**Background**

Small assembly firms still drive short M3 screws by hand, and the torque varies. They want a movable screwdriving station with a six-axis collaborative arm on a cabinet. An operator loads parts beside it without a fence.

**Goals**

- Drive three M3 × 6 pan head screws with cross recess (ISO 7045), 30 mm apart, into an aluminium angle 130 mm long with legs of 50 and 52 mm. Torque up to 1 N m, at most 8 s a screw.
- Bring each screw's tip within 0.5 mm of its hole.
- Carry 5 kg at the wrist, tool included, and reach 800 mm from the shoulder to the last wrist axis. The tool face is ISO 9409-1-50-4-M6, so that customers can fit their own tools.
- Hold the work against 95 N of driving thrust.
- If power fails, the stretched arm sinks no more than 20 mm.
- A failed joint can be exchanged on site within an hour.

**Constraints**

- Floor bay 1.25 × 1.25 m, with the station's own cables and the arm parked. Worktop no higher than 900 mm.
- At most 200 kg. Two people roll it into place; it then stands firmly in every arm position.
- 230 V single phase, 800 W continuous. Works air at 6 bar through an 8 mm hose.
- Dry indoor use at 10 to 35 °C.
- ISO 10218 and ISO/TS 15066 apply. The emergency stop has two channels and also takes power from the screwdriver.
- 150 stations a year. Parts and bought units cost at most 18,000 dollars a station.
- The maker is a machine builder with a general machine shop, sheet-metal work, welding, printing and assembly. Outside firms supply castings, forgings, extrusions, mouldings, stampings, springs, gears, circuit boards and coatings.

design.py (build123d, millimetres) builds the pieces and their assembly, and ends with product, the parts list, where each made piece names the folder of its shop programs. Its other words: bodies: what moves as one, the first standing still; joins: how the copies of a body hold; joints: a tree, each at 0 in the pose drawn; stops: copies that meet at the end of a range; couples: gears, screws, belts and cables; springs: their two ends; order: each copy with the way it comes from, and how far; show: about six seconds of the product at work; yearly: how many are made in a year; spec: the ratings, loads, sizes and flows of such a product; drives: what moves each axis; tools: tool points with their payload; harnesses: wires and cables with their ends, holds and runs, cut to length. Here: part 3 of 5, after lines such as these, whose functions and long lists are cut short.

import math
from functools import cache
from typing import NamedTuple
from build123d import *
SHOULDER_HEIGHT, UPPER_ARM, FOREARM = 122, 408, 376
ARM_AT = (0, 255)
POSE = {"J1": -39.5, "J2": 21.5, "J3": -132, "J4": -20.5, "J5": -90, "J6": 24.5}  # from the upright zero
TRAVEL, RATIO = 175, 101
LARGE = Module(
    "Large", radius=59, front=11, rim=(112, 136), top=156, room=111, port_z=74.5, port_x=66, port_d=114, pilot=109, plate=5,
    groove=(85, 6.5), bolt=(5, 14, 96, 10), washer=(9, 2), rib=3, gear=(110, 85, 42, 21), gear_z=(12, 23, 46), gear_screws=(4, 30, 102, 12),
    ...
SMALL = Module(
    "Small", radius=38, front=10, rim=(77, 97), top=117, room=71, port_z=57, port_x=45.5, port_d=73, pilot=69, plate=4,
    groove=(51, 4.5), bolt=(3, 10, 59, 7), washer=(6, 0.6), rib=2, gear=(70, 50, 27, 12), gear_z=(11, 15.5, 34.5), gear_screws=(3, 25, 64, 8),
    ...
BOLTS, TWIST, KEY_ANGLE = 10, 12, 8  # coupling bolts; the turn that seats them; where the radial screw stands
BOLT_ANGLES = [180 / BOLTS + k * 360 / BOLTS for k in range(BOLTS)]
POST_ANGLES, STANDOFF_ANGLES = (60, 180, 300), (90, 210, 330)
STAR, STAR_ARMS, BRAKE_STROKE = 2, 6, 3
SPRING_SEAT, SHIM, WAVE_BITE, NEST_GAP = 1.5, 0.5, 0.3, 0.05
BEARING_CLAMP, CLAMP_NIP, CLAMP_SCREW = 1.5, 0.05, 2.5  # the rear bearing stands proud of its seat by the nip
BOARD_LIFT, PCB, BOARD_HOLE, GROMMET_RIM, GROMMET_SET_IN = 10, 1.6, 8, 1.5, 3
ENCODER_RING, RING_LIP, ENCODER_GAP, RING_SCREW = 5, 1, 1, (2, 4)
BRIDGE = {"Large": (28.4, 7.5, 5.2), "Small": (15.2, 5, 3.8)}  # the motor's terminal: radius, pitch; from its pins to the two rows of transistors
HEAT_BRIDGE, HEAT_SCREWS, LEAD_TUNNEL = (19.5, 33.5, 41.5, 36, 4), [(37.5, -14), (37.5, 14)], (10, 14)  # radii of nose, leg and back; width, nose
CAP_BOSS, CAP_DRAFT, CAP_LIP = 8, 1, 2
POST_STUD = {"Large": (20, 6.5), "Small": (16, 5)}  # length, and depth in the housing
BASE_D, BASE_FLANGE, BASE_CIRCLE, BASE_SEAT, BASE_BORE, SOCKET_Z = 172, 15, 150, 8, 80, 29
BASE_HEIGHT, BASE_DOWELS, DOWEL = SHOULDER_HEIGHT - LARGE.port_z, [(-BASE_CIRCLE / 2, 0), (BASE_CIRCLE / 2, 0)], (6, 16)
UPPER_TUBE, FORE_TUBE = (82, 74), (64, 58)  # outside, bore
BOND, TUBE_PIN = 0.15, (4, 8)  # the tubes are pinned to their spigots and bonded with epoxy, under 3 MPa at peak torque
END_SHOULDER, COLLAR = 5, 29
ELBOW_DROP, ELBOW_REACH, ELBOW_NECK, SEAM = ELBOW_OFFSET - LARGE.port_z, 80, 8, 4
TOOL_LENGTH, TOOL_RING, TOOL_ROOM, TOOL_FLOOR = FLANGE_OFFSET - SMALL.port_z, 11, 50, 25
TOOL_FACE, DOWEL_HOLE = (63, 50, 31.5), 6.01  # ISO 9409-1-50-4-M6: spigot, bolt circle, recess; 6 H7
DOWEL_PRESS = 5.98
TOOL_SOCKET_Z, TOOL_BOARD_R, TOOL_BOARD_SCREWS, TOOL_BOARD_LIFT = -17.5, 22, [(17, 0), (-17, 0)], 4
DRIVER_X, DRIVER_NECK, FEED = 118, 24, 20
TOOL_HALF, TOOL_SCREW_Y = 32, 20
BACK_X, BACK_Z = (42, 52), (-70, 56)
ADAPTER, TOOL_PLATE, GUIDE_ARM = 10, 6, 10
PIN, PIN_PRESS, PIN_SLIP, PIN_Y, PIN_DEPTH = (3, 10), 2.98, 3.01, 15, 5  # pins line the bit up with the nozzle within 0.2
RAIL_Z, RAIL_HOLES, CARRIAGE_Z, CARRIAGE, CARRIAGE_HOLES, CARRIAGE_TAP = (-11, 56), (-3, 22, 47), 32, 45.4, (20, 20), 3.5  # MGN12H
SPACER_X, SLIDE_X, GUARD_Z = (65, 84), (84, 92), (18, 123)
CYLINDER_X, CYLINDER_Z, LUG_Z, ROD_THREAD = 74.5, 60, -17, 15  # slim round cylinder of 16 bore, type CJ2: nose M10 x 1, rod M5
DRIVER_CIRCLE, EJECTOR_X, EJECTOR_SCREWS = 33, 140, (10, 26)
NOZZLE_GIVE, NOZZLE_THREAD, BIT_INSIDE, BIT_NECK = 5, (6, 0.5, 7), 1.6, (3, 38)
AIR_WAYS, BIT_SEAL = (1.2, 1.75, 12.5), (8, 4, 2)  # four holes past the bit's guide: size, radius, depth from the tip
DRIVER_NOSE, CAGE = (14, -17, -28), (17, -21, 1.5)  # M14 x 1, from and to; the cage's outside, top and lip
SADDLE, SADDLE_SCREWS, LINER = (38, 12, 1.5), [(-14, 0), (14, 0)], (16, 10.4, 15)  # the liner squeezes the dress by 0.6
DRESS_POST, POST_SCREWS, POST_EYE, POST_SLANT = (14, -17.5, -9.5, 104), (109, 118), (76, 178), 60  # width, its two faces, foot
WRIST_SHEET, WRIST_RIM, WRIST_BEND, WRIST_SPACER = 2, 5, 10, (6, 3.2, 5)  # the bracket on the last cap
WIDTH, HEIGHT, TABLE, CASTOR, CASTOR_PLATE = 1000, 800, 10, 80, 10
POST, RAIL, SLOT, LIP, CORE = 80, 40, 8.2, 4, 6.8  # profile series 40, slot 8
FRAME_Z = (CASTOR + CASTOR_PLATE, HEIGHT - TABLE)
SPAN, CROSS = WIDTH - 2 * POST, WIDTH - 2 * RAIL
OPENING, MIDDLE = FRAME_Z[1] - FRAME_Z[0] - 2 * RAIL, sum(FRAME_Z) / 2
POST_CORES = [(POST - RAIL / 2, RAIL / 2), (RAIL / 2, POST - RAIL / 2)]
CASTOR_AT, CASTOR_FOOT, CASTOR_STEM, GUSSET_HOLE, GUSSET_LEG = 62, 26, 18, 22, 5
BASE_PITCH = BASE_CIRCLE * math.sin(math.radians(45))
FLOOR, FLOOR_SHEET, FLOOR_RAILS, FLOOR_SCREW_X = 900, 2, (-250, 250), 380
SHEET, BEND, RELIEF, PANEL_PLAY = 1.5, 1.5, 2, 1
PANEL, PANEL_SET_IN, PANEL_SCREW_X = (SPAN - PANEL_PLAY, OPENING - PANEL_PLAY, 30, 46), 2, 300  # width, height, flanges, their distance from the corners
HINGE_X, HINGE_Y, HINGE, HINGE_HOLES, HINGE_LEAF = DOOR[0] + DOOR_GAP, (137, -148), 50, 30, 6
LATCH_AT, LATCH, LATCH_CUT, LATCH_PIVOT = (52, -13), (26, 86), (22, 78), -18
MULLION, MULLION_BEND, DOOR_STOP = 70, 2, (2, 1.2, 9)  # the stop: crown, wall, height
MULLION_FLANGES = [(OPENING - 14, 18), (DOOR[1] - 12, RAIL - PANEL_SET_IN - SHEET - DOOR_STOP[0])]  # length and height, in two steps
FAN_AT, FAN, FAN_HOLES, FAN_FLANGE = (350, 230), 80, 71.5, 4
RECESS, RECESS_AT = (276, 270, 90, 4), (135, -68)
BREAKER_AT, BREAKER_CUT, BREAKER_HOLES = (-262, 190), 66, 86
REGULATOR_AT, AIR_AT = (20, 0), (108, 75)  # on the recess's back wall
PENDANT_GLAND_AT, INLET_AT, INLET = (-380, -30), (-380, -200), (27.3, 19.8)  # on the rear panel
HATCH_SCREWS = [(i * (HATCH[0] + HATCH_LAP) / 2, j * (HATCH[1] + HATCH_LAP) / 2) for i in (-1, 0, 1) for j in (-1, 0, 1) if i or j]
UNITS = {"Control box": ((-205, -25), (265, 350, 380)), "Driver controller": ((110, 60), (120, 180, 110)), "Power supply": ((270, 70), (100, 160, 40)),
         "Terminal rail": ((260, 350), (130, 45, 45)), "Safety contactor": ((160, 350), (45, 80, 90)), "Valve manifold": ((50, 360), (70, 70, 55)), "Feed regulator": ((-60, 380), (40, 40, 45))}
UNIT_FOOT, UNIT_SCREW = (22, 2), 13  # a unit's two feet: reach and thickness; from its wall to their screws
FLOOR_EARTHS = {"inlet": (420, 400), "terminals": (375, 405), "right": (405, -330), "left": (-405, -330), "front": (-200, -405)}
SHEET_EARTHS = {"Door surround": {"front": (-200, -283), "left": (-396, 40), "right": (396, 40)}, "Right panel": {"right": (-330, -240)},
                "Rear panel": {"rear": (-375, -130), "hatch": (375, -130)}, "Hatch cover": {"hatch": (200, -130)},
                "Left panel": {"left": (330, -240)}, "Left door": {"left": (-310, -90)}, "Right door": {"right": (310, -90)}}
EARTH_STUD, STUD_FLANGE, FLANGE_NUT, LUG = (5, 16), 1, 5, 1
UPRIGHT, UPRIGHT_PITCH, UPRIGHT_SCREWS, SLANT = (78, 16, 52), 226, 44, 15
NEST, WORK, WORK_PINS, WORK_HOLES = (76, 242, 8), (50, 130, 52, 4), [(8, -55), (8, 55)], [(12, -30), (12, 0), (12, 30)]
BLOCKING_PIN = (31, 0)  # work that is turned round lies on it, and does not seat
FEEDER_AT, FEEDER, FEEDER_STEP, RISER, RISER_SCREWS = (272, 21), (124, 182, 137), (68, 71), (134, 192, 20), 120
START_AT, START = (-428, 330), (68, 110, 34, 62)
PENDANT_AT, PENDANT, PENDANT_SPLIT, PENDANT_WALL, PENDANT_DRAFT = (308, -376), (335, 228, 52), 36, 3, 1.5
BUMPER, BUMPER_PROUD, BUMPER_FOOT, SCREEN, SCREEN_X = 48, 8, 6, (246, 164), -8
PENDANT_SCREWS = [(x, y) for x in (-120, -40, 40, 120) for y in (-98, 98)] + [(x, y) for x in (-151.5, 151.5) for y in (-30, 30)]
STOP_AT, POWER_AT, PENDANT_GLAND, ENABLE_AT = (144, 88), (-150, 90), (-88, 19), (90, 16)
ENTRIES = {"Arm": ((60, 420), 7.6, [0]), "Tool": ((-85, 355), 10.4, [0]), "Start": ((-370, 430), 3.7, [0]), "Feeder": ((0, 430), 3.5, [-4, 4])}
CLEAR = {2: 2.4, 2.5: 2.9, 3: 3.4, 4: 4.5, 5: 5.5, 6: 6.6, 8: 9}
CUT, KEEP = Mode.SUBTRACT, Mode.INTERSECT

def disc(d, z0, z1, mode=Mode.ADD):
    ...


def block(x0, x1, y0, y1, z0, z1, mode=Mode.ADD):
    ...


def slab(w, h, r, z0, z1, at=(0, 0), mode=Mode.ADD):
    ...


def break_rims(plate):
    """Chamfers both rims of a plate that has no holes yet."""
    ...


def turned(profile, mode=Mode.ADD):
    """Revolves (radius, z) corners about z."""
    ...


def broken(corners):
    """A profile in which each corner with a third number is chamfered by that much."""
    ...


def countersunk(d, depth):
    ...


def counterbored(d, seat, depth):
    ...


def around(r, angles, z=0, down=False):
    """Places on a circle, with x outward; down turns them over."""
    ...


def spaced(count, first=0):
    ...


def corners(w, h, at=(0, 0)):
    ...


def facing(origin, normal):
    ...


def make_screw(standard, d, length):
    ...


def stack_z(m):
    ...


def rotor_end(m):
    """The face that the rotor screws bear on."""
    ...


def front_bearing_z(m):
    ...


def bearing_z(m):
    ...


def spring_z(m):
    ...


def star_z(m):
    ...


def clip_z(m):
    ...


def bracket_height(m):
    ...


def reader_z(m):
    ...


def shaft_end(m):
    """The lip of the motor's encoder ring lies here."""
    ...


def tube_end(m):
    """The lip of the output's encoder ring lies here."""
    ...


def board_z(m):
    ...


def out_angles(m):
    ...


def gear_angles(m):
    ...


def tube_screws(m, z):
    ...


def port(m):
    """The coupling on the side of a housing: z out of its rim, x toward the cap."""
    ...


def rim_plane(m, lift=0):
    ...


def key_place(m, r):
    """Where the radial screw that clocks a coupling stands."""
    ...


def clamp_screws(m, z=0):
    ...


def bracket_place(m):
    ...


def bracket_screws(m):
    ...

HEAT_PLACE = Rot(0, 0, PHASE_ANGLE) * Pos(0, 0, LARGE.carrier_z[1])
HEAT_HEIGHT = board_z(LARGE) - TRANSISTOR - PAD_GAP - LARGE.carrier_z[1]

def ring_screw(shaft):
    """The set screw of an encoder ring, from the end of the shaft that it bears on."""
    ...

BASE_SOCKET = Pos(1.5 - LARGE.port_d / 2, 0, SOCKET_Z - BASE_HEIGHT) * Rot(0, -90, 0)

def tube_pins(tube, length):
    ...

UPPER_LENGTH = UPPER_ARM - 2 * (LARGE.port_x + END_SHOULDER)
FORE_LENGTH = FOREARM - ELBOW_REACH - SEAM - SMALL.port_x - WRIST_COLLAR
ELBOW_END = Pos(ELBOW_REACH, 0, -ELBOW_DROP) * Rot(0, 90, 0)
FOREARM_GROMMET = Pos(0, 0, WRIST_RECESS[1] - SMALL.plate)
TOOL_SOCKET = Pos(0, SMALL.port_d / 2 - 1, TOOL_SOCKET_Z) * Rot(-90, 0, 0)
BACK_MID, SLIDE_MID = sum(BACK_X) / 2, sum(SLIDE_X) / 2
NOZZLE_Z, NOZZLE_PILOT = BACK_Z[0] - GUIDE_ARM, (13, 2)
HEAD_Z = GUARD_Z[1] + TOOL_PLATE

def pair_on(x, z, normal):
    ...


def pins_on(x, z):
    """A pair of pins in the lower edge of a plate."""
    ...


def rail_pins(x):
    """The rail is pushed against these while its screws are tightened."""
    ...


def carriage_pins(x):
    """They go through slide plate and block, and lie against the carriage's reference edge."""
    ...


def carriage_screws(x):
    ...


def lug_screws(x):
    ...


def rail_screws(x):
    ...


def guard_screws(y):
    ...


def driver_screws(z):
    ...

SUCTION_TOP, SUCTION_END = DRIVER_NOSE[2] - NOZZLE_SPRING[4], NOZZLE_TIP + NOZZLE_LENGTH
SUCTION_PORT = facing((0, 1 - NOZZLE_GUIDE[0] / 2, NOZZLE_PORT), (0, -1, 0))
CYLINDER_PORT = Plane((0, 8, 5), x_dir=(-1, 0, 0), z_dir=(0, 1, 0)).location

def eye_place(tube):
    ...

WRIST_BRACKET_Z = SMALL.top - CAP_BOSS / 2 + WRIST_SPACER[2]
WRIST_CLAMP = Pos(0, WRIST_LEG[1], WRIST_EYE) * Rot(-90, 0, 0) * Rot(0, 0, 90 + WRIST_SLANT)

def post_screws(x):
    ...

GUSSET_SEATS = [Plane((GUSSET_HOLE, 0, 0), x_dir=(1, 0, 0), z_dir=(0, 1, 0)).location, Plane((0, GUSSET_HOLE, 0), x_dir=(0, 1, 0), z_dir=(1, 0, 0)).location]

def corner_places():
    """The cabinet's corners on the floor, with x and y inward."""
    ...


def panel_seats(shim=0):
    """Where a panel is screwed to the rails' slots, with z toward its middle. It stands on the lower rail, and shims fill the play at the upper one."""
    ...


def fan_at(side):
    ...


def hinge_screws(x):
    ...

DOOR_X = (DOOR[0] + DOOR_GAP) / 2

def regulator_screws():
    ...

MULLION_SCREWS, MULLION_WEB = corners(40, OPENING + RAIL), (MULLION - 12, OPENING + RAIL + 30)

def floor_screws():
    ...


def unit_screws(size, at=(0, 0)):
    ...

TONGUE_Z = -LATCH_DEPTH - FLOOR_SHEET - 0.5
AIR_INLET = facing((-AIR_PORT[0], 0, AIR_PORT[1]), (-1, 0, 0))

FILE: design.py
def make_fixture_nest():
    with BuildPart() as nest:
        slab(*NEST[:2], 3, 0, NEST[2])
        break_rims(nest)
        with Locations((0, 0, NEST[2])), Locations(*corners(UPRIGHT_SCREWS, UPRIGHT_PITCH)):
            countersunk(6, NEST[2])
        with Locations(*WORK_PINS, BLOCKING_PIN):
            Hole(DOWEL_PRESS / 2)
        with Locations(*WORK_HOLES):
            Hole(CLEAR[4] / 2)  # room for the screws' tips
    return nest.part


def make_workpiece():
    """An angle that lies on the nest's two pins and takes the screws."""
    width, length, height, wall = WORK
    with BuildPart() as work:
        block(-width / 2, width / 2, -length / 2, length / 2, 0, wall)
        block(-width / 2, wall - width / 2, -length / 2, length / 2, 0, height)
        with Locations(*WORK_PINS):
            Hole(3.1)
        with Locations(*WORK_HOLES):
            Hole(1.5)
    return work.part


def riser_screws(at=(0, 0)):
    return [(at[0], at[1] + side * RISER_SCREWS / 2) for side in (-1, 1)]


FEEDER_FEET = corners(FEEDER[0] - 24, FEEDER[1] - 24)
FACE_SCREWS, COVER_SCREWS = [(-20, 82), (20, 82), (42, 82)], [(-80, 12), (-80, 58), (-12, 124), (80, 12), (80, 124)]  # x or y, and z
FRONT_SCREWS, FRONT_SLOT = [(-26, 47), (26, 47)], (30, 3, 38)  # the slot: width, height and place


def make_feeder_riser():
    """Four sockets locate the feeder by its feet."""
    with BuildPart() as riser:
        slab(*RISER[:2], 4, 0, RISER[2])
        break_rims(riser)
        with Locations((0, 0, RISER[2])):
            with Locations(*riser_screws()):
                counterbored(6, 8, RISER[2])
            with Locations(*FEEDER_FEET):
                disc(16, -4, 0, CUT)
    return riser.part


def feeder_outline(x, thickness):
    _, depth, height = FEEDER
    with BuildSketch(Plane.YZ.offset(x)) as outline:
        step = FEEDER_STEP[0] - depth / 2
        Polygon((-depth / 2, 0), (depth / 2, 0), (depth / 2, height), (step, height), (step, FEEDER_STEP[1]), (-depth / 2, FEEDER_STEP[1]), align=None)
    extrude(outline.sketch, thickness)


def make_feeder():
    """Screw presenter: hopper behind, a rail that ends in the escapement on the step in front."""
    front, face = -FEEDER[1] / 2, FEEDER_STEP[0] - FEEDER[1] / 2
    screws = [facing((x, face, z), (0, -1, 0)) for x, z in FACE_SCREWS] + [facing((side * FEEDER[0] / 2, y, z), (side, 0, 0)) for side in (-1, 1) for y, z in COVER_SCREWS]
    screws += [facing((x, front, z), (0, -1, 0)) for x, z in FRONT_SCREWS]
    with BuildPart() as feeder:
        feeder_outline(SHEET - FEEDER[0] / 2, FEEDER[0] - 2 * SHEET)
        slab(96, 90, 4, FEEDER[2], FEEDER[2] + 2, (0, 35))
        block(-11, 11, face, face + 12, FEEDER_STEP[1], FEEDER_STEP[1] + 25, CUT)  # the rail leaves the hopper here
        with Locations(*[facing((x, front, 24), (0, -1, 0)) for x in (3, 15)]):
            disc(5, -4, 0, CUT)  # trimmers
        with Locations((0, front, FRONT_SLOT[2])):
            Box(FRONT_SLOT[0], 4, FRONT_SLOT[1], mode=CUT)
        with Locations(*screws):
            add(make_screw("ISO7380", 3, 6))
    return feeder.part


def make_feeder_foot():
    with BuildPart() as foot:
        turned(broken([(0, -9), (7.8, -9, 1), (7.8, 0), (0, 0)]))
    return foot.part


def make_feeder_cover():
    with BuildPart() as cover:
        feeder_outline(0, SHEET)
        with Locations(*[facing((0, y, z), (1, 0, 0)) for y, z in COVER_SCREWS]):
            Hole(CLEAR[3] / 2)
    return cover.part


def make_feeder_rail():
    front, step = -FEEDER[1] / 2, FEEDER_STEP[1]
    with BuildPart() as rail:
        block(-17, 17, front - 2, front + 26, step, step + 12)
        block(-6, 6, front + 26, front + FEEDER_STEP[0], step, step + 16)
        block(-1.6, 1.6, front + 5, front + FEEDER_STEP[0], step + 3, step + 16, CUT)
    return rail.part


def make_feeder_display():
    face = FEEDER_STEP[0] - FEEDER[1] / 2
    with BuildPart() as display:
        block(-20, 54, face - 3, face, 100, 124)
    return display.part


def make_start_case():
    with BuildPart() as case:
        slab(*START[:2], 6, 0, START[2])
    return case.part


def make_start_lid():
    with BuildPart() as lid:
        slab(*START[:2], 6, *START[2:])
        fillet(lid.faces().sort_by(Axis.Z)[-1].edges(), 3)
    return lid.part


def make_start_button():
    with BuildPart() as button:
        turned(broken([(0, 0), (15, 0), (15, 10, 1), (12, 10), (12, 17, 2), (0, 17)]))
    return button.part


def make_reset_button():
    with BuildPart() as button:
        turned(broken([(0, 0), (15, 0), (15, 8, 1), (12, 8), (12, 11, 1), (0, 11)]))
    return button.part


def pendant_outline(z, inset=0):
    """A slate with a bumper at each corner."""
    width, depth, _ = PENDANT
    with BuildSketch(Plane.XY.offset(z)) as outline:
        Rectangle(width - 2 * (BUMPER_PROUD + inset), depth - 2 * (BUMPER_PROUD + inset))
        with Locations(*corners(width - BUMPER, depth - BUMPER)):
            RectangleRounded(BUMPER - 2 * inset, BUMPER - 2 * inset, 12 - inset)
    return outline.sketch


def pendant_notches(width, reach, z):
    """Outlines at the screws, from reach inside each out through the side wall."""
    with BuildSketch(Plane.XY.offset(z)) as notches:
        for x, y in PENDANT_SCREWS:
            at_end = PENDANT[0] / 2 - abs(x) < PENDANT[1] / 2 - abs(y)
            with Locations((x + math.copysign(12 - reach, x), y) if at_end else (x, y + math.copysign(12 - reach, y))):
                RectangleRounded(width, 24, 3, rotation=90 * at_end)
    return notches.sketch


def peg(d, z0, z1, mode=Mode.ADD):
    """A moulded post with its tip at z1."""
    with Locations((0, 0, (z0 + z1) / 2)):
        Cone(*[d / 2 + 0.02 * abs(z - z1) for z in sorted((z0, z1))], abs(z1 - z0), mode=mode)


def arches(inset=0):
    """Lifts the shell's floor between the bumpers, on which the pendant stands."""
    for plane, size in ((Plane.XZ, PENDANT[0]), (Plane.YZ, PENDANT[1])):
        half = size / 2 - BUMPER + inset / 2
        with BuildSketch(plane) as arch:
            Polygon((-half - 8, -1), (half + 8, -1), (half + 8, inset), (half + 2, inset + BUMPER_FOOT), (-half - 2, inset + BUMPER_FOOT), (-half - 8, inset), align=None)
        extrude(arch.sketch, PENDANT[0], both=True, mode=CUT)


@cache
def shell_room():
    with BuildPart() as room:
        extrude(pendant_outline(PENDANT_SPLIT, PENDANT_WALL), PENDANT_WALL - PENDANT_SPLIT, taper=PENDANT_DRAFT)
        arches(PENDANT_WALL)
        extrude(pendant_notches(14, 7, 0), PENDANT_SPLIT, taper=1, mode=CUT)
        with Locations(*corners(SCREEN[0] - 30, SCREEN[1] - 30, (SCREEN_X, 0))):
            peg(3.5, 0, PENDANT_SPLIT - 2, CUT)  # the panel rests on these
    return room.part


def make_pendant_shell():
    with BuildPart() as shell:
        extrude(pendant_outline(PENDANT_SPLIT), -PENDANT_SPLIT, taper=PENDANT_DRAFT)
        chamfer(shell.faces().sort_by(Axis.Z)[0].edges(), 1.5)
        arches()
        add(shell_room(), mode=CUT)
        extrude(pendant_notches(8, 4, 0), PENDANT_SPLIT - PENDANT_WALL, taper=1, mode=CUT)
        with Locations(*PENDANT_SCREWS):
            Hole(1.6)
        with Locations(*[facing(at.position, (1, 0, 0)) for at in (PENDANT_OUTLET, ENABLE_SEAT)]):
            disc(16.5, -6, 1, CUT)
    return shell.part


PENDANT_OUTLET, ENABLE_SEAT = (Pos(PENDANT[0] / 2, y, PENDANT_SPLIT) * Rot(0, 90 + PENDANT_DRAFT, 0) * Pos(PENDANT_SPLIT - z, 0) for y, z in (PENDANT_GLAND, ENABLE_AT))


@cache
def bezel_room():
    under = PENDANT[2] - PENDANT_WALL
    with BuildPart() as frame:
        slab(SCREEN[0] + 14, SCREEN[1] + 14, 4, under - 3, under, (SCREEN_X, 0))
        slab(SCREEN[0] + 10.4, SCREEN[1] + 10.4, 2, under - 3, under, (SCREEN_X, 0), CUT)
    with BuildPart() as room:
        extrude(pendant_outline(PENDANT_SPLIT, PENDANT_WALL), under - PENDANT_SPLIT, taper=PENDANT_DRAFT)
        add(frame.part, mode=CUT)
        with Locations(*PENDANT_SCREWS):
            peg(6, under, PENDANT_SPLIT, CUT)
            peg(2.1, PENDANT_SPLIT, PENDANT_SPLIT + 8)
        slab(*SCREEN, 2, under, PENDANT[2], (SCREEN_X, 0))
        with Locations(STOP_AT):
            disc(22.4, under, PENDANT[2])  # IEC 60947-5-1, 22 mm
        with Locations(POWER_AT):
            disc(16.3, under, PENDANT[2])  # IEC 60947-5-1, 16 mm
    return room.part


def make_pendant_bezel():
    with BuildPart() as bezel:
        extrude(pendant_outline(PENDANT_SPLIT), PENDANT[2] - PENDANT_SPLIT, taper=PENDANT_DRAFT)
        chamfer(bezel.faces().sort_by(Axis.Z)[-1].edges(), 2)
        add(bezel_room(), mode=CUT)
    return bezel.part


def make_pendant_panel():
    with BuildPart() as screen:
        slab(SCREEN[0] + 10, SCREEN[1] + 10, 2, PENDANT_SPLIT - 2, PENDANT[2] - PENDANT_WALL, (SCREEN_X, 0))
    return screen.part


def make_stop_switch():
    """Collar above the panel, threaded barrel and contact block below."""
    with BuildPart() as switch:
        turned(broken([(0, -24), (10, -24), (10, -12), (11, -12), (11, 0), (18, 0), (18, 8, 2), (0, 8)]))
    return switch.part


def make_stop_button():
    with BuildPart() as button:
        turned([(0, 8), (9, 8), (9, 12), (15, 12), (15, 24), (0, 24)])
        fillet(button.faces().sort_by(Axis.Z)[-1].edges(), 7)
    return button.part


def make_power_button():
    with BuildPart() as button:
        turned(broken([(0, -22), (7, -22), (7, -12), (8, -12), (8, 0), (9, 0), (9, 2, 1), (6.5, 2), (6.5, 1), (6, 1), (6, 2), (0, 2)]))
    return button.part


def make_enabling_switch():
    """Lets the arm be led or jogged only while it is held half way in."""
    with BuildPart() as switch:
        turned(broken([(0, -20), (7, -20), (7, -10), (8, -10), (8, 0), (11, 0), (11, 3), (10, 3), (10, 12, 3), (0, 12)]))
    return switch.part


# ---- Where each copy stands, which body carries it, and the order in which they go together
PLACES, BODIES, JOINS, JOINTS, COUPLES, DRIVES, STOPS, SPRINGS = {}, {"frame": []}, [], [], [], [], [], []
X, Y, UP, LEFTWARD, FORWARD, DOWN = (1, 0, 0), (0, 1, 0), (0, 0, 1), (-1, 0, 0), (0, -1, 0), (0, 0, -1)
WORLD, OVER = Location(), Rot(180, 0, 0)


def point(at, *xyz):
    return [round(v, 3) for v in (at * Pos(*xyz)).position]


def way(at, xyz):
    return [round(v, 6) for v in (at * Pos(*xyz)).position - at.position]


def put(piece, body, *places):
    """Adds copies of a piece to a body, and gives their names."""
    copies = PLACES.setdefault(piece, [])
    names = [f"{piece}-{len(copies) + k + 1}" for k in range(len(places))]
    copies += places
    BODIES.setdefault(body, []).extend(names)
    return names

class Bench:
    """A run of assembly steps, with places and directions given in one frame."""

    def __init__(self, at=Location(), body="frame"):
        self.at, self.body, self.steps = at, body, []

    def place(self, piece, *places, body=None):
        return put(piece, body or self.body, *[self.at * p for p in places or [Location()]])

    def move(self, names, side=UP, travel=40, **more):
        self.steps.append({"put": names, "from": way(self.at, side), "travel": travel, **more} if self.steps else {"put": names})

    def fit(self, piece, *places, side=UP, travel=40, body=None):
        names = self.place(piece, *places, body=body)
        self.move(names, side, travel)
        return names[0]

    def screw(self, piece, *places, body=None, then=None):
        """Screws and nuts come in along their own z; those that point the same way go in one step. then: the rest of the way out from a place."""
        # Every metal thread in the arm and the tool, and the latches' screws, is set with medium threadlocker, which no join names
        lots, names, length = {}, self.place(piece, *places, body=body), piece.rpartition("x")[2]
        travel = float(length) + 1 if length[0].isdigit() else 16 if piece.endswith("M5") else 12
        for name, p in zip(names, places):
            if then:
                self.steps.append({"put": [name], "path": [way(self.at * p, (0, 0, travel)), *then(self.at * p * Pos(0, 0, travel))]})
            else:
                lots.setdefault(tuple(way(p, UP)), []).append(name)
        for side, lot in lots.items():
            self.move(lot, side, travel)
        return names

    def bearing(self, piece, z, inner, outer, side=UP):
        """Both rings of a bearing, each on its body."""
        races = [*self.place(f"{piece} inner", Pos(0, 0, z), body=inner), *self.place(f"{piece} outer", Pos(0, 0, z), body=outer)]
        self.move(races, side)
        return races

    def mount(self, name, group, side=UP, travel=40, **more):
        self.steps.append({"group": name, "steps": group.steps})
        self.move(["@" + name], side, travel, **more)

    def couple(self, name, group, coupling, socket):
        """Pushes a group's keyholes over the bolts, or its bolts (socket) into the keyholes, and twists it home."""
        # The bolts really stand a turn loose until then, and are tightened through the flange's groove
        turn = {"at": point(coupling, 0, 0, 0), "axis": way(coupling, UP), "angle": TWIST if socket else -TWIST}
        self.mount(name, group, way(self.at.inverse() * coupling, DOWN if socket else UP), 30, turn=turn)


def out_of_cabinet(at):
    """Away from the nearest wall, over the units to the middle, and up through the open top."""
    x, y, z = point(at, 0, 0, 0)
    dx, dy = (math.copysign(70, -x), 0) if abs(x) > abs(y) else (0, math.copysign(70, -y))
    return [[dx, dy, 0], [0, 0, 550 - z], [-x - dx, -y - dy, 0], [0, 0, 400]]


def out_of_hatch(at):
    x, y, z = point(at, 0, 0, 0)
    return [[0, 0, 620 - z], [-200 - x, 0, 0], [0, WIDTH / 2 + 60 - y, 0]]


def cap_screw(d, length):
    return f"Cap screw M{d}x{length}"


def coupling_bolts(bench, m, coupling=Location()):
    bench.screw(f"Washer bolt M{m.bolt[0]}x{m.bolt[1]}", *[coupling * at for at in around(m.bolt[2] / 2, BOLT_ANGLES)])


def clinch(bench, sheet, *places):
    """Nuts under a sheet, whose far face lies at the places."""
    JOINS.extend([nut, sheet, "press"] for nut in bench.screw("Clinch nut", *[at * OVER for at in places]))


EARTHS = {}


def earth_point(bench, key, stud, seat):
    """Locks a nut on a stud; the lug will lie on it."""
    bench.screw("Serrated nut M5", seat)
    EARTHS[key] = (stud, bench.at * seat * Pos(0, 0, FLANGE_NUT), bench.body)


def earth_studs(bench, sheet):
    for name, xy in SHEET_EARTHS[sheet].items():
        at = Pos(*xy, -SHEET) * OVER
        stud = bench.fit("Earth stud", at, side=DOWN)
        JOINS.append([stud, f"{sheet}-1", "weld"])
        earth_point(bench, (sheet, name), stud, at * Pos(0, 0, STUD_FLANGE))


def pin_tube(bench, copy, at, tube, length, from_inside=False):
    sunk = Pos(0, 0, -0.1) * (OVER if from_inside else Pos(0, 0, -TUBE_PIN[1]))
    for place, out in zip(tube_pins(tube, length), (-80, 80)):
        then = (lambda _: [way(bench.at * at, (0, 0, out))]) if from_inside else None
        JOINS.append([*bench.screw("Spring pin", at * place * sunk, then=then), copy, "press"])


def key_screw(m, coupling, body):
    ORDER.screw(cap_screw(2, 6), coupling * key_place(m, m.port_d / 2), body=body)


# The frames of the six modules (MODULE), and of the couplings on their output flanges (OUTPUT)
MODULE, OUTPUT = {}, {}
OUTPUT["J1"] = Pos(*ARM_AT, HEIGHT + BASE_HEIGHT) * Rot(0, 0, 180)
MODULE["J1"] = OUTPUT["J1"] * Rot(0, 0, POSE["J1"] + 90)
OUTPUT["J2"] = MODULE["J1"] * port(LARGE)
MODULE["J2"] = OUTPUT["J2"] * Rot(0, 0, POSE["J2"])
MODULE["J3"] = MODULE["J2"] * Pos(UPPER_ARM, 0, 0) * Rot(0, 0, 180)
OUTPUT["J3"] = MODULE["J3"] * Rot(0, 0, POSE["J3"] + 180)
MODULE["J4"] = OUTPUT["J3"] * Pos(FOREARM, 0, SMALL.port_z - ELBOW_DROP) * Rot(0, 180, 0)
OUTPUT["J4"] = MODULE["J4"] * Rot(0, 0, POSE["J4"])
MODULE["J5"] = OUTPUT["J4"] * port(SMALL).inverse()
OUTPUT["J5"] = MODULE["J5"] * Rot(0, 0, POSE["J5"])
MODULE["J6"] = OUTPUT["J5"] * port(SMALL).inverse()
OUTPUT["J6"] = MODULE["J6"] * Rot(0, 0, POSE["J6"] + 180)
TOOL = OUTPUT["J6"] * Pos(0, 0, -TOOL_LENGTH)
LINKS = ["frame", "shoulder", "upper arm", "forearm", "wrist 1", "wrist 2", "tool"]
SIZES = dict(zip(POSE, [LARGE] * 3 + [SMALL] * 3))
PARTS = {}


def build_module(axis):
    """One joint module on its bench. J1 and J2 turn on their outputs; the others turn the next link."""
    m, at, k = SIZES[axis], MODULE[axis], list(POSE).index(axis)
    inner, outer = LINKS[k : k + 2]
    case, out, sense = (outer, inner, -1) if k < 2 else (inner, outer, 1)
    spin, size, back = f"{axis} rotor", m.name, m.carrier_z[1]
    bench, core, front = Bench(at, case), Bench(at, spin), Bench(OUTPUT[axis], out)
    front.steps = bench.steps

    housing = bench.fit(f"{size} housing")
    stator = bench.fit(f"{size} stator", Pos(0, 0, stack_z(m)), side=DOWN, travel=100)
    gear = [*core.place(f"{size} reducer ring", body=case), *front.place(f"{size} reducer output"), *core.place(f"{size} wave generator")]
    core.move(gear)
    shaft = core.fit(f"{size} rotor shaft")
    core.screw(cap_screw(*m.rotor_screws[:2]), *around(m.rotor_screws[2] / 2, spaced(m.rotor_screws[3], 45), rotor_end(m)))
    rotor = core.fit(f"{size} rotor", Pos(0, 0, stack_z(m)), travel=60)
    steady = core.bearing(f"{size} tube bearing", shaft_end(m) - m.tube_bearing[3], out, spin)
    bench.mount(f"{axis} core", core, DOWN, 110)
    bench.screw(cap_screw(*m.gear_screws[:2]), *around(m.gear_screws[2] / 2, gear_angles(m), m.gear_z[1], down=True))

    stud, deep = POST_STUD[size]
    bench.screw(f"Set screw M3x{stud}", *around(m.post[0], POST_ANGLES, m.carrier_z[0] - deep + stud))
    carrier = bench.fit(f"{size} carrier", travel=60)
    rear = bench.bearing(f"{size} bearing", bearing_z(m), spin, case)
    bench.fit(f"{size} bearing clamp", Pos(0, 0, back - BEARING_CLAMP))
    bench.screw(f"Button screw M{CLAMP_SCREW}x6", *clamp_screws(m, back))
    collar = bench.fit(f"{size} spring seat", Pos(0, 0, spring_z(m) - SPRING_SEAT), body=spin)
    spring = bench.fit(f"{size} wave spring", Pos(0, 0, spring_z(m)), body=spin)
    shim = bench.fit(f"{size} shim", Pos(0, 0, star_z(m) - SHIM), body=f"{axis} star")
    bench.fit(f"{size} brake star", Pos(0, 0, star_z(m)), body=f"{axis} star")
    bench.fit(f"{size} shim", Pos(0, 0, star_z(m) + STAR), body=f"{axis} star")
    clip = bench.fit(f"{size} circlip", Pos(0, 0, clip_z(m)), body=spin)
    bench.fit(f"{size} motor encoder ring", Pos(0, 0, shaft_end(m)), body=spin)
    bench.screw("Set screw M{}x{}".format(*RING_SCREW), Pos(0, 0, shaft_end(m)) * ring_screw(m.bearing[1]), body=spin)
    seat = bracket_place(m) * Pos(0, 0, bracket_height(m))
    bench.fit(f"{size} brake bracket", bracket_place(m))
    bench.screw(cap_screw(*m.bracket_screws[:2]), *[seat * Pos(*xy) for xy in bracket_screws(m)])
    brake = [*bench.place(f"{size} brake solenoid", seat), *bench.place(f"{size} brake pin", seat, body=f"{axis} brake pin")]
    bench.move(brake)

    fore = bench.bearing(f"{size} bearing", front_bearing_z(m), spin, out, DOWN)
    front.fit(f"{size} output flange", side=DOWN)
    front.screw(cap_screw(*m.out_screws[:2]), *around(m.out_screws[2] / 2, out_angles(m), down=True))
    tube = front.fit(f"{size} wire tube", side=DOWN, travel=140)
    front.screw("Sunk screw M3x8", *tube_screws(m, -m.plate))
    cover = Bench(at, out)
    ring = cover.fit(f"{size} cover ring")
    band = cover.fit(f"{size} band", Pos(0, 0, 4))
    bench.mount(f"{axis} cover", cover, DOWN)  # ring and band really wait on the housing until the coupling's bolts are tight

    bench.fit(f"{size} reader standoff", *around(m.standoff_r, STANDOFF_ANGLES, back))
    reader = bench.fit(f"{size} encoder reader", Pos(0, 0, reader_z(m)))
    bench.fit(f"{size} output encoder ring", Pos(0, 0, tube_end(m)), body=out)
    bench.screw("Set screw M{}x{}".format(*RING_SCREW), Pos(0, 0, tube_end(m)) * ring_screw(m.tube_bearing[1]), body=out, then=lambda at: [way(at, (0, 0, 7))])
    if m is LARGE:
        bridge = bench.fit("Heat bridge", HEAT_PLACE)
        bench.screw(cap_screw(3, 30), *[HEAT_PLACE * Pos(*xy, HEAT_HEIGHT - HEAT_BRIDGE[4]) for xy in HEAT_SCREWS])
        JOINS.extend([bench.fit("Gap pad", HEAT_PLACE * Pos(BRIDGE[size][0] + row * BRIDGE[size][2], 0, HEAT_HEIGHT)), bridge, "glue"] for row in (-1, 1))  # self-adhesive
    bench.fit("Standoff", *around(m.standoff_r, STANDOFF_ANGLES, reader_z(m) + PCB))
    bench.fit(f"{size} cap post", *[p * Rot(0, 0, 30) for p in around(m.post[0], POST_ANGLES, back)], travel=50)
    board = bench.fit(f"{size} drive board", Pos(0, 0, board_z(m)))
    last = bench.screw("Button screw M3x6", *around(m.standoff_r, STANDOFF_ANGLES, board_z(m) + PCB))[-1]
    grommet = bench.fit("Large board grommet" if k < 2 else "Small board grommet", Pos(0, 0, board_z(m)))
    bush = front.fit("Elbow tube grommet" if axis == "J3" else f"{size} tube grommet", Pos(0, 0, -m.plate), side=DOWN)
    coupling_bolts(bench, m, port(m))

    JOINS.extend([[stator, housing, "glue"], [rotor, shaft, "glue"], [clip, shaft, "snap"], [bush, tube, "press"], [collar, shaft, "press"], [grommet, board, "snap"]])
    JOINS.extend([[fore[0], gear[2], "press"], [rear[0], shaft, "press"], [steady[1], shaft, "press"]])
    JOINS.append([band, ring, "press"])  # stretched on
    hinge = {"type": "hinge", "at": point(at, 0, 0, m.gear_z[1]), "axis": way(at, UP)}
    # The bare arm's range. On this station the controller keeps the arm off the table and the tool off the wrist and its dress:
    # J2 within -120 to 77 and J6 within -110 to 111 of the pose as drawn
    JOINTS.append({"name": axis, **hinge, "on": inner, "moves": outer, "range": [-TRAVEL - POSE[axis], TRAVEL - POSE[axis]]})
    JOINTS.append({"name": spin, **hinge, "on": case, "moves": spin})
    JOINTS.append({"name": f"{axis} slip", **hinge, "at": point(at, 0, 0, star_z(m) + STAR / 2), "on": spin, "moves": f"{axis} star", "holds_by": [spring, shim]})
    SPRINGS.append({"copy": spring, "from": [spin, point(at, 0, 0, spring_z(m))], "to": [f"{axis} star", point(at, 0, 0, star_z(m) - SHIM)]})
    # The coil holds the pin in, and the solenoid's own spring throws it out when the current fails
    JOINTS.append({"name": f"{axis} brake", "type": "slide", "on": case, "moves": f"{axis} brake pin", "at": point(at * seat, 0, 0, 0), "axis": way(at, DOWN), "range": [0, BRAKE_STROKE], "holds_by": brake})
    STOPS.extend({"joint": f"{axis} brake", "at": end, "between": brake} for end in (0, BRAKE_STROKE))
    COUPLES.append({"follows": spin, "drive": axis, "ratio": sense * RATIO, "between": [gear[2], gear[1]], "unit": True})
    DRIVES.append({"joint": axis, "by": [stator, rotor], "rated": m.torque[0], "peak": m.torque[1], "speed": m.speed, "brake": True})
    PARTS[axis] = {"case": case, "housing": housing, "stator": stator, "solenoid": brake[0], "reader": reader, "board": board, "grommets": {"tube": grommet}, "bush": bush, "last": last}
    return bench


def edge_grommet(axis):
    """Goes round the wires that have come up a module's channel, and into the notch of its board."""
    m, parts = SIZES[axis], PARTS[axis]
    parts["grommets"]["port"] = ORDER.screw(f"{m.name} board grommet", MODULE[axis] * Pos(m.board_r - GROMMET_SET_IN, 0, board_z(m)), body=parts["case"])[0]
    JOINS.append([parts["grommets"]["port"], parts["board"], "snap"])


def nutted(piece, at, nuts, length):
    """A profile on its own bench, with its slot nuts slid in from one end. Their spring balls keep them where they are put."""
    bench = Bench()
    bench.fit(piece, at)
    bench.fit("Slot nut M6", *nuts, side=way(at, UP), travel=length)
    return bench


def side_frame(angle):
    """A side of the cabinet: x to the right, y up from its middle, z out of the frame's face."""
    return Rot(0, 0, angle) * Pos(0, -WIDTH / 2, MIDDLE) * Rot(90, 0, 0)


FRONT, RIGHT, REAR, LEFT = SIDES = [side_frame(a) * Pos(0, -PANEL_PLAY / 2, -PANEL_SET_IN) for a in spaced(4)]
FLOOR_Z, WALL_X = FRAME_Z[0] + RAIL + FLOOR_SHEET, WIDTH / 2 - PANEL_SET_IN - SHEET
ORDER = Bench()


def build_frame():
    """Each rail gets its gussets on the bench, and each member is screwed to the frame as soon as it is in place."""

    def gusset(at, x, y):
        return Plane(at, x_dir=x, z_dir=Vector(x).cross(Vector(y))).location

    levels = (FRAME_Z[0] + RAIL / 2, FRAME_Z[1] - RAIL / 2)
    crossings = [(y, levels[0]) for y in FLOOR_RAILS] + [(ARM_AT[1] + side * BASE_PITCH / 2, levels[1]) for side in (-1, 1)]
    gussets = {(a, j): [side_frame(a) * gusset((i * SPAN / 2, j * OPENING / 2, -RAIL / 2), (-i, 0, 0), (0, -j, 0)) for i in (-1, 1)] for a in spaced(4) for j in (-1, 1)}
    gussets |= {(y, z): [gusset((i * CROSS / 2, y + j * RAIL / 2, z), (-i, 0, 0), (0, j, 0)) for i in (-1, 1)] for (y, z), j in zip(crossings, (-1, 1, -1, 1))}
    mullion = side_frame(0) * Pos(0, 0, -RAIL)
    mullion_seats = [mullion * Pos(*xy) * OVER for xy in MULLION_SCREWS]
    floor_seats = [Pos(*xy, FLOOR_Z - FLOOR_SHEET) for xy in floor_screws()]
    nuts = [g * seat for pair in gussets.values() for g in pair for seat in GUSSET_SEATS] + [side * seat for side in SIDES for seat in panel_seats(PANEL_PLAY)] + mullion_seats + floor_seats

    def within(at, low, high, ends):
        def inside(nut):
            x, y, z = (at.inverse() * nut).position
            return low - 0.1 < min(x, y) and max(x, y) < high + 0.1 and ends[0] + 1 < z < ends[1] - 1

        return [nut for nut in nuts if inside(nut)]

    def tighten(bench, leg, *places):
        """A gusset's first leg lies on its own rail."""
        for g in places:
            across = Vector(way(g, UP))
            outward = list(across * math.copysign(70, across.dot(g.position - Vector(0, 0, MIDDLE))))
            bench.screw(cap_screw(6, 14), g * GUSSET_SEATS[leg] * Pos(0, 0, GUSSET_LEG), then=lambda at: [way(at, (0, 0, 30)), outward])

    def gusseted(rail, pair):
        for g in pair:
            rail.fit("Gusset", g, side=way(g, Y))
            tighten(rail, 0, g)
        return rail

    def post(corner):
        foot = corner * Pos(0, 0, FRAME_Z[0])
        bench = nutted("Corner post", foot, within(foot, 0, POST, (0, HEIGHT)), HEIGHT)
        bench.fit("Castor plate", foot, side=DOWN)
        bench.screw("Sunk screw M8x25", *[foot * Pos(*xy, -CASTOR_PLATE) * OVER for xy in POST_CORES])
        castor = corner * Pos(CASTOR_AT, CASTOR_AT) * Rot(0, 0, 225)
        bench.move([bench.place(f"Castor {part}", castor * Pos(x, 0))[0] for part, x in (("body", 0), ("wheel", 0), ("foot", CASTOR_FOOT), ("thumbwheel", CASTOR_FOOT))], DOWN, 20)
        bench.screw("Castor nut", castor * Pos(0, 0, FRAME_Z[0]))
        return bench

    posts = [post(corner) for corner in corner_places()]
    ORDER.mount("post 1", posts[0])
    for k, angle in enumerate(spaced(4), 1):
        for number, j in enumerate((-1, 1), 2 * k - 1):
            at = side_frame(angle) * Pos(0, j * (OPENING + RAIL) / 2, -RAIL / 2) * Rot(0, 90, 0)
            rail = nutted("Rail", at, within(at, -RAIL / 2, RAIL / 2, (-SPAN / 2, SPAN / 2)), SPAN)
            ORDER.mount(f"rail {number}", gusseted(rail, gussets[angle, j]), way(side_frame(angle), UP), 60)
            tighten(ORDER, 1, gussets[angle, j][0])
        if k < len(posts):
            ORDER.mount(f"post {k + 1}", posts[k], way(side_frame(angle), X))
        tighten(ORDER, 1, gussets[angle, -1][1], gussets[angle, 1][1])

    channel = Bench(mullion)
    web = channel.fit("Mullion")
    JOINS.extend([channel.fit("Door stop", Pos(side * (MULLION - FLOOR_SHEET) / 2, 0, MULLION_FLANGES[1][1])), web, "clamp"] for side in (-1, 1))
    ORDER.mount("mullion", channel, Y, 60)
    ORDER.screw("Button screw M6x12", *[seat * Pos(0, 0, FLOOR_SHEET) for seat in mullion_seats], then=lambda at: [[0, 0, math.copysign(70, at.position.Z - MIDDLE)]])
    for k, (y, z) in enumerate(crossings, 1):
        at = Pos(0, y, z) * Rot(0, 90, 0)
        rail = Bench()
        rail.fit("Cross rail", at)
        if z > MIDDLE:
            rail.fit("Slot nut M8", *[Pos(ARM_AT[0] + i * BASE_PITCH / 2, y, FRAME_Z[1]) for i in (-1, 1)], side=(1, 0, 0), travel=CROSS)
        rail.fit("Slot nut M6", *within(at, -RAIL / 2, RAIL / 2, (-CROSS / 2, CROSS / 2)), side=(1, 0, 0), travel=CROSS)
        ORDER.mount(f"cross rail {k}", gusseted(rail, gussets[y, z]), UP, 60)
        tighten(ORDER, 1, *gussets[y, z])
        if k == len(FLOOR_RAILS):
            build_floor(floor_seats)


def build_floor(seats):
    """The floor carries the electrics, and is screwed onto its two rails before those under the arm go in."""
    floor = Bench(Pos(0, 0, FLOOR_Z))
    screws = [xy for middle, size in UNITS.values() for xy in unit_screws(size, middle)]
    clinch(floor, floor.fit("Floor", Pos(0, 0, -FLOOR_SHEET)), *[Pos(*xy, -FLOOR_SHEET) for xy in screws])
    for name, (middle, size) in UNITS.items():
        floor.fit(name, Pos(*middle))
        floor.screw("Button screw M4x8", *[Pos(*xy, UNIT_FOOT[1]) for xy in unit_screws(size, middle)])
    for name, xy in FLOOR_EARTHS.items():
        earth_point(floor, ("Floor", name), *floor.screw("Hexagon bolt M{}x{}".format(*EARTH_STUD), Pos(*xy, -FLOOR_SHEET) * OVER), Pos(*xy))
    ORDER.mount("floor", floor, UP, HEIGHT)
    ORDER.screw("Button screw M6x12", *[seat * Pos(0, 0, FLOOR_SHEET) for seat in seats])


def gland(bench, at, wall=SHEET, piece="Cable gland"):
    bench.screw(piece, at)
    bench.screw("Gland nut", at * Pos(0, 0, -wall) * OVER)


def build_panels():
    benches = _, right, rear, left = [Bench(side) for side in SIDES]
    for bench, piece in zip(benches, ("Door surround", "Right panel", "Rear panel", "Left panel")):
        bench.fit(piece)
        earth_studs(bench, piece)
    JOINS.append([right.fit("Recess", RECESS_WALL * Pos(0, 0, -SHEET) * Rot(0, 180, 0), side=DOWN), "Right panel-1", "weld"])  # TIG tacks
    for piece in ("Filter regulator", "Gauge"):
        right.fit(piece, RECESS_WALL * Pos(*REGULATOR_AT), travel=110)
    right.screw("Button screw M4x8", *[RECESS_WALL * Pos(*xy, -SHEET) * OVER for xy in regulator_screws()])
    right.screw("Air inlet", RECESS_WALL * Pos(*REGULATOR_AT) * AIR_INLET)
    gland(right, RECESS_WALL * Pos(*AIR_AT), piece="Hose gland")
    right.move([right.place(piece, Pos(*BREAKER_AT, -SHEET))[0] for piece in ("Breaker frame", "Breaker")], DOWN, 80)
    right.screw("Button screw M4x12", *[Pos(BREAKER_AT[0], BREAKER_AT[1] + j * BREAKER_HOLES / 2) for j in (-1, 1)])
    clinch(rear, "Rear panel-1", *[Pos(*xy, -SHEET) for xy in HATCH_SCREWS])
    gland(rear, Pos(*PENDANT_GLAND_AT))
    JOINS.append([rear.fit("Mains inlet", Pos(*INLET_AT)), "Rear panel-1", "snap"])
    for bench, side in ((left, -1), (right, 1)):
        bench.fit("Fan", Pos(*fan_at(side), -SHEET), side=DOWN)
        bench.fit("Fan guard", Pos(*fan_at(side)))
        holes = corners(FAN_HOLES, FAN_HOLES, fan_at(side))
        for x, y in holes:
            bench.fit("Lock nut M4", Pos(x, y, -SHEET - FAN_FLANGE) * OVER, side=Y if y > FAN_AT[1] else FORWARD, travel=12)
        bench.screw("Button screw M4x16", *[Pos(*xy, 1.6) for xy in holes])
    for name, bench in zip(("front", "right", "rear", "left"), benches):
        ORDER.mount(f"{name} panel", bench, way(bench.at, UP), 140)
        ORDER.fit("Panel shim", *[bench.at * seat for seat in panel_seats(PANEL_PLAY)[2:]], side=way(bench.at, UP))
        ORDER.screw("Button screw M6x12", *[bench.at * seat * Pos(0, 0, SHEET) for seat in panel_seats()], then=out_of_cabinet)


RECESS_WALL = Pos(*RECESS_AT, -RECESS[2])


def build_door(name, side):
    body, lock = f"{name} door", f"{name} latch"
    door, hang = Bench(FRONT, body), Bench(FRONT)
    door.fit(f"{name.capitalize()} door", Pos(side * DOOR_X, 0))
    earth_studs(door, f"{name.capitalize()} door")
    at = Pos(side * LATCH_AT[0], LATCH_AT[1])
    pivot = at * Pos(0, LATCH_PIVOT) * Rot(0, 0, 90 + 90 * side)
    latch = [*door.place("Latch case", at), *door.place("Latch spindle", pivot, body=lock)]
    door.move(latch, UP, 60)
    JOINS.append([latch[0], f"{name.capitalize()} door-1", "snap"])
    for y in HINGE_Y:
        pin = Pos(side * HINGE_X, y) * Rot(0, 0, 90 - 90 * side)
        leaves = [*door.place("Hinge door leaf", pin), *door.place("Hinge frame leaf", pin, body="frame")]
        door.move(leaves)
    hang.steps = ORDER.steps
    for bench, x in ((door, HINGE_X - HINGE_HOLES / 2), (hang, HINGE_X + HINGE_HOLES / 2)):
        if bench is hang:
            ORDER.mount(body, door, way(FRONT, UP), 60)
        bench.screw("Sunk screw M5x14", *[Pos(*xy, HINGE_LEAF) for xy in hinge_screws(side * x)])
        bench.screw("Nut M5", *[Pos(*xy, -SHEET) * OVER for xy in hinge_screws(side * x)], then=out_of_cabinet if bench is hang else None)
    hang.fit("Latch tongue", pivot, side=DOWN, travel=10, body=lock)
    hang.screw("Button screw M6x12", pivot * Pos(0, 0, TONGUE_Z - 3) * OVER, body=lock)
    JOINTS.append({"name": body, "type": "hinge", "on": "frame", "moves": body, "at": point(FRONT, side * HINGE_X, HINGE_Y[0], HINGE_LEAF), "axis": [0, 0, side], "range": [0, 180], "after": {lock: 90}})
    STOPS.append({"joint": body, "at": 0, "between": [f"{name.capitalize()} door-1", f"Door stop-{1 if side < 0 else 2}"]})
    # The latch's flush handle, which lifts out to turn the spindle and pull the door, is drawn shut as part of the case
    JOINTS.append({"name": lock, "type": "hinge", "on": body, "moves": lock, "at": point(FRONT * at, 0, LATCH_PIVOT, 0), "axis": [0, side, 0], "holds_by": latch})


def build_arm():
    base = Bench(OUTPUT["J1"])
    base.fit("Base")
    base.fit("Base socket", BASE_SOCKET, side=(-1, 0, 0))
    coupling_bolts(base, LARGE)
    JOINS.extend([pin, "Table-1", "press"] for pin in ORDER.screw("Dowel", *[base.at * Pos(*xy, -BASE_HEIGHT - DOWEL[1] / 2) for xy in BASE_DOWELS]))
    ORDER.mount("base", base)
    ORDER.screw(cap_screw(8, 30), *[Pos(*xy, HEIGHT + BASE_SEAT) for xy in corners(BASE_PITCH, BASE_PITCH, ARM_AT)])
    for axis, below in (("J1", "frame"), ("J2", "shoulder")):
        ORDER.couple(axis, build_module(axis), OUTPUT[axis], socket=False)
        key_screw(LARGE, OUTPUT[axis], below)
    edge_grommet("J1")

    low, high = (MODULE[axis] * port(LARGE) for axis in ("J2", "J3"))
    upper, far = Bench(low, "upper arm"), low.inverse() * high
    tube = upper.fit("Upper tube", Pos(0, 0, END_SHOULDER))
    for at, side in ((Location(), DOWN), (far, UP)):
        # A collar really waits further along the tube until the coupling's bolts are tight
        JOINS.extend([upper.fit(piece, at, side=side, travel=50), tube, join] for piece, join in (("Collar", "snap"), ("Tube end", "glue")))
    pin_tube(upper, tube, Pos(0, 0, END_SHOULDER), UPPER_TUBE, UPPER_LENGTH, from_inside=True)
    ORDER.couple("upper tube", upper, low, socket=False)
    key_screw(LARGE, low, "upper arm")
    edge_grommet("J2")
    ORDER.couple("J3", build_module("J3"), high, socket=True)
    key_screw(LARGE, high, "upper arm")
    edge_grommet("J3")

    fore, wrist = Bench(OUTPUT["J3"], "forearm"), MODULE["J4"] * port(SMALL)
    elbow = fore.fit("Elbow")
    coupling_bolts(fore, LARGE)
    fore.fit("Seam ring", ELBOW_END, side=(1, 0, 0))
    tube = fore.fit("Forearm tube", ELBOW_END * Pos(0, 0, SEAM), side=(1, 0, 0))
    collar = fore.fit("Wrist collar", fore.at.inverse() * wrist, side=(1, 0, 0))
    band = fore.fit("Collar band", fore.at.inverse() * wrist, side=(1, 0, 0))
    pin_tube(fore, tube, ELBOW_END * Pos(0, 0, SEAM), FORE_TUBE, FORE_LENGTH)
    JOINS.extend([[tube, elbow, "glue"], [collar, tube, "glue"], [band, collar, "press"]])  # the band is stretched on
    ORDER.couple("forearm", fore, OUTPUT["J3"], socket=True)
    key_screw(LARGE, OUTPUT["J3"], "forearm")
    JOINS.append([ORDER.fit("Forearm grommet", wrist * FOREARM_GROMMET, side=way(wrist, DOWN), body="forearm"), collar, "press"])
    for axis, link in zip(("J4", "J5", "J6"), LINKS[3:]):
        ORDER.couple(axis, build_module(axis), MODULE[axis] * port(SMALL), socket=True)
        key_screw(SMALL, MODULE[axis] * port(SMALL), link)
        edge_grommet(axis)

    end = Bench(OUTPUT["J6"], "tool")
    end.fit("Tool flange")
    end.fit("Tool socket", TOOL_SOCKET, side=(0, 1, 0))
    end.fit("Board spacer", *[Pos(*xy, -TOOL_FLOOR) for xy in TOOL_BOARD_SCREWS])
    end.fit("Tool board", Pos(0, 0, TOOL_BOARD_LIFT - TOOL_FLOOR))
    end.screw(cap_screw(2.5, 10), *[Pos(*xy, TOOL_BOARD_LIFT + PCB - TOOL_FLOOR) for xy in TOOL_BOARD_SCREWS])
    end.fit("Tool ring")
    end.screw("Sunk screw M3x12", *around(SMALL.bolt[2] / 2, spaced(BOLTS), -SMALL.plate))
    coupling_bolts(end, SMALL)
    ORDER.couple("tool flange", end, OUTPUT["J6"], socket=True)
    key_screw(SMALL, OUTPUT["J6"], "tool")
    for axis, m in SIZES.items():
        lid = Bench(MODULE[axis], PARTS[axis]["case"])
        lid.steps = ORDER.steps
        JOINS.append([lid.fit(f"{m.name} cap gasket", rim_plane(m).location, travel=50), PARTS[axis]["housing"], "glue"])  # self-adhesive, so that it stays when the cap is off
        lid.fit(f"{m.name} cap", travel=50)
        seats = around(m.post[0], POST_ANGLES, m.top - CAP_BOSS / 2)
        if axis == "J6":
            lid.fit("Bracket spacer", *seats)
            bracket = Bench(lid.at, lid.body)
            clinch(bracket, bracket.fit("Wrist bracket"), *[WRIST_CLAMP * Pos(*xy, -WRIST_SHEET) for xy in SADDLE_SCREWS])
            lid.mount("wrist bracket", bracket, travel=50)
            lid.screw("Button screw M3x16", *around(m.post[0], POST_ANGLES, WRIST_BRACKET_Z + WRIST_SHEET))
        else:
            lid.screw(cap_screw(3, 8), *seats, then=(lambda _: [[0, 0, 20], [0, 400, 0]]) if axis == "J1" else None)
    ORDER.screw("Arm plug", ARM_PLUG)  # only its coupling ring turns


ARM_PLUG = OUTPUT["J1"] * BASE_SOCKET * Pos(0, 0, 25)
NOZZLE_FITTING, THROTTLE = Pos(DRIVER_X, 0) * SUCTION_PORT, Pos(CYLINDER_X, 0, CYLINDER_Z) * CYLINDER_PORT

def build_tool():
    tool, out = Bench(TOOL, "tool"), (1, 0, 0)
    sunk = Pos(0, 0, -PIN_DEPTH)
    back = tool.fit("Back plate")
    JOINS.extend([pin, back, "press"] for pin in tool.screw("Pin 3x10", *rail_pins(BACK_X[0] + 2.5), *[at * sunk for at in pins_on(BACK_MID, BACK_Z[0])]))
    plate = tool.fit("Adapter plate", side=(-1, 0, 0))
    tool.screw(cap_screw(5, 12), *pair_on(BACK_X[1] - 5.5, -ADAPTER / 2, out))
    JOINS.append([tool.fit("Dowel", Pos(TOOL_FACE[1] / 2, 0, -ADAPTER), side=DOWN), plate, "press"])
    tool.move([*tool.place("Guide rail"), *tool.place("Carriage", body="slide")], out)
    for at, shift in zip(rail_screws(BACK_X[1] + 3.5), (16, 16, -FEED)):
        tool.screw(cap_screw(3, 10), at)
        tool.steps[-1]["aside"] = {"Carriage-1": [0, 0, shift]}
    spacer = tool.fit("Slide block", side=out, body="slide")
    JOINS.extend([pin, spacer, "press"] for pin in tool.screw("Pin 3x30", *carriage_pins(SLIDE_X[1] - 30), body="slide"))
    slide = tool.fit("Slide plate", side=out, body="slide")
    JOINS.extend([pin, slide, "press"] for pin in tool.screw("Pin 3x10", *[at * sunk for at in pins_on(SLIDE_MID, GUARD_Z[0])], body="slide"))
    tool.screw(cap_screw(3, 30), *carriage_screws(SLIDE_X[1]), body="slide")
    tool.fit("Rod lug", side=out)
    tool.screw(cap_screw(4, 16), *lug_screws(BACK_X[0]))
    tool.fit("Cylinder shim", Pos(CYLINDER_X, 0, CYLINDER_Z - SHIM), travel=70, body="slide")  # picked so that the port faces its hose
    cylinder = [*tool.place("Feed cylinder", Pos(CYLINDER_X, 0, CYLINDER_Z), body="slide"), *tool.place("Piston rod", Pos(CYLINDER_X, 0, CYLINDER_Z))]
    tool.move(cylinder, UP, 150)
    tool.screw("Thin nut M5", Pos(CYLINDER_X, 0, LUG_Z - 5) * OVER)
    JOINS.append([tool.fit("Slide switch", Pos(CYLINDER_X, 0, CYLINDER_Z), travel=100, body="slide"), cylinder[0], "clamp"])
    tool.screw("Speed controller", THROTTLE, body="slide")
    tool.fit("Driver plate", side=DOWN, travel=90, body="slide")
    tool.screw(cap_screw(4, 12), *pair_on(SLIDE_MID, GUARD_Z[0] - TOOL_PLATE, DOWN), body="slide")
    driver = [*tool.place("Driver", Pos(DRIVER_X, 0), body="slide"), *tool.place("Driver spindle", Pos(DRIVER_X, 0), body="bit")]
    tool.move(driver, UP, 180)
    tool.screw(cap_screw(3, 12), *driver_screws(GUARD_Z[0] - TOOL_PLATE), body="slide")
    tool.fit("Head plate", travel=60, body="slide")
    tool.screw(cap_screw(4, 12), *pair_on(SLIDE_MID, HEAD_Z, UP), body="slide")
    tool.fit("Dress post", side=LEFTWARD, body="slide")
    tool.screw(cap_screw(4, 20), *post_screws(SLIDE_X[0] - DRESS_POST[0]), body="slide")
    tool.fit("Guard", side=out, travel=80, body="slide")
    tool.screw("Button screw M3x8", *guard_screws(TOOL_HALF), *guard_screws(-TOOL_HALF), body="slide")
    tool.fit("Ejector", Pos(EJECTOR_X, 0, HEAD_Z), body="slide")
    tool.screw(cap_screw(3, 20), *[Pos(EJECTOR_X, y, HEAD_Z + 14) for y in EJECTOR_SCREWS], body="slide")
    axis = Pos(DRIVER_X, 0)
    tool.fit("Cage nut", axis * Pos(0, 0, CAGE[1]), side=DOWN, travel=150, body="slide")
    spring = tool.fit("Nozzle spring", axis * Pos(0, 0, SUCTION_TOP), side=DOWN, travel=150, body="slide")
    nozzle = Bench(TOOL * axis, "nozzle")
    sleeve = nozzle.fit("Suction tube")
    JOINS.append([sleeve, nozzle.fit("Bit seal", Pos(0, 0, SUCTION_TOP - BIT_SEAL[2])), "press"])
    nozzle.fit("Nozzle", side=DOWN)
    tool.mount("nozzle", nozzle, DOWN, 150)
    cage = tool.fit("Nozzle cage", axis, side=DOWN, travel=150, body="slide")
    tool.fit("Guide arm", side=DOWN, travel=100)
    tool.screw(cap_screw(4, 20), *pair_on(BACK_MID, NOZZLE_Z, DOWN))
    tool.fit("Nozzle guide", axis, side=DOWN, travel=100)
    tool.screw("Hose fitting", NOZZLE_FITTING)
    ORDER.mount("tool", tool, DOWN, 7)
    ORDER.screw(cap_screw(6, 10), *[TOOL * at for at in around(TOOL_FACE[1] / 2, spaced(4, 45), 6 - ADAPTER, down=True)], body="tool", then=lambda _: [[0, 0, -90], [0, -550, 0]])
    JOINTS.append({"name": "feed", "type": "slide", "on": "tool", "moves": "slide", "at": point(TOOL, BACK_X[1] + 5, 0, CARRIAGE_Z), "axis": DOWN, "range": [0, FEED]})
    JOINTS.append({"name": "bit", "type": "hinge", "on": "slide", "moves": "bit", "at": point(TOOL, DRIVER_X, 0, -10), "axis": DOWN})
    STOPS.extend({"joint": "feed", "at": end, "between": cylinder} for end in (0, FEED))
    JOINTS.append({"name": "nozzle", "type": "slide", "on": "slide", "moves": "nozzle", "at": point(TOOL, DRIVER_X, 0, SUCTION_TOP), "axis": UP, "range": [0, NOZZLE_GIVE]})
    STOPS.extend({"joint": "nozzle", "at": end, "between": [sleeve, stop]} for end, stop in ((0, cage), (NOZZLE_GIVE, driver[0])))
    SPRINGS.append({"copy": spring, "from": ["nozzle", point(TOOL, DRIVER_X, 0, SUCTION_TOP)], "to": ["slide", point(TOOL, DRIVER_X, 0, DRIVER_NOSE[2])]})
    # 181 mm2 at 4.5 and 6 bar, less the spring. For M3 the feed regulator is set to 3 bar, 46 N with the slide's weight, and the speed controller to 40 mm/s
    # both ways: the 1.2 kg then arrive with 1 mJ, and with 24 mJ at the highest speed, where the cylinder's bumpers take 90.
    DRIVES.append({"joint": "feed", "by": cylinder, "rated": 60, "peak": 85, "speed": 200})
    DRIVES.append({"joint": "bit", "by": driver, "rated": 1.2, "peak": 2, "speed": 6000})


def strap(name, tube, body, axis, along, turn):
    at = axis * Pos(along, 0, 0) * Rot(0, 90, turn)
    copy = ORDER.place(f"{name} strap", at, body=body)
    ORDER.steps.append({"put": copy, "in_place": "tied"})
    JOINS.append([*copy, f"{name} tube-1", "tie"])
    return copy[0], at * eye_place(tube)


def dress_clamp(at, body, screw):
    saddle, liner = (ORDER.place(piece, at, body=body)[0] for piece in ("Dress clamp", "Clamp liner"))
    ORDER.move([saddle, liner], way(at, UP), 25)
    ORDER.screw(f"Button screw M4x{screw}", *[at * Pos(*xy, SADDLE[2]) for xy in SADDLE_SCREWS], body=body)
    return liner, at


def close_cabinet():
    """The cables that pass the table have been plugged through the open hatch. Their glands are closed, and the cover goes on last."""
    for name, (xy, _, _) in ENTRIES.items():
        entry = Bench(Pos(*xy, HEIGHT))
        JOINS.append([entry.fit("Cable entry"), entry.fit(f"{name} entry insert"), "press"])
        ORDER.mount(f"{name.lower()} entry", entry, UP, 25)
        ORDER.screw("Entry nut", entry.at * Pos(0, 0, -TABLE) * OVER, then=out_of_hatch)
    cover = Bench(REAR * Pos(0, 0, SHEET))
    cover.fit("Hatch cover")
    earth_studs(cover, "Hatch cover")
    cover.screw("Serrated nut M5", cover.at.inverse() * EARTHS["Hatch cover", "hatch"][1] * Pos(0, 0, LUG))
    ORDER.mount("hatch cover", cover, Y, 60)
    ORDER.screw("Button screw M4x8", *[cover.at * Pos(*xy) for xy in HATCH_SCREWS])


def tie_mounts(*places):
    """Each place: what the mount sticks to, where, and the way that its cable runs."""
    mounts = []
    for host, xyz, along in places:
        normal = {"Floor-1": UP, "Left panel-1": (1, 0, 0), "Right panel-1": (-1, 0, 0)}[host]
        at = Plane(xyz, x_dir=along, z_dir=normal).location
        mounts.append((ORDER.screw("Tie mount", at, then=out_of_cabinet)[0], at))
        JOINS.append([mounts[-1][0], host, "glue"])
    return mounts
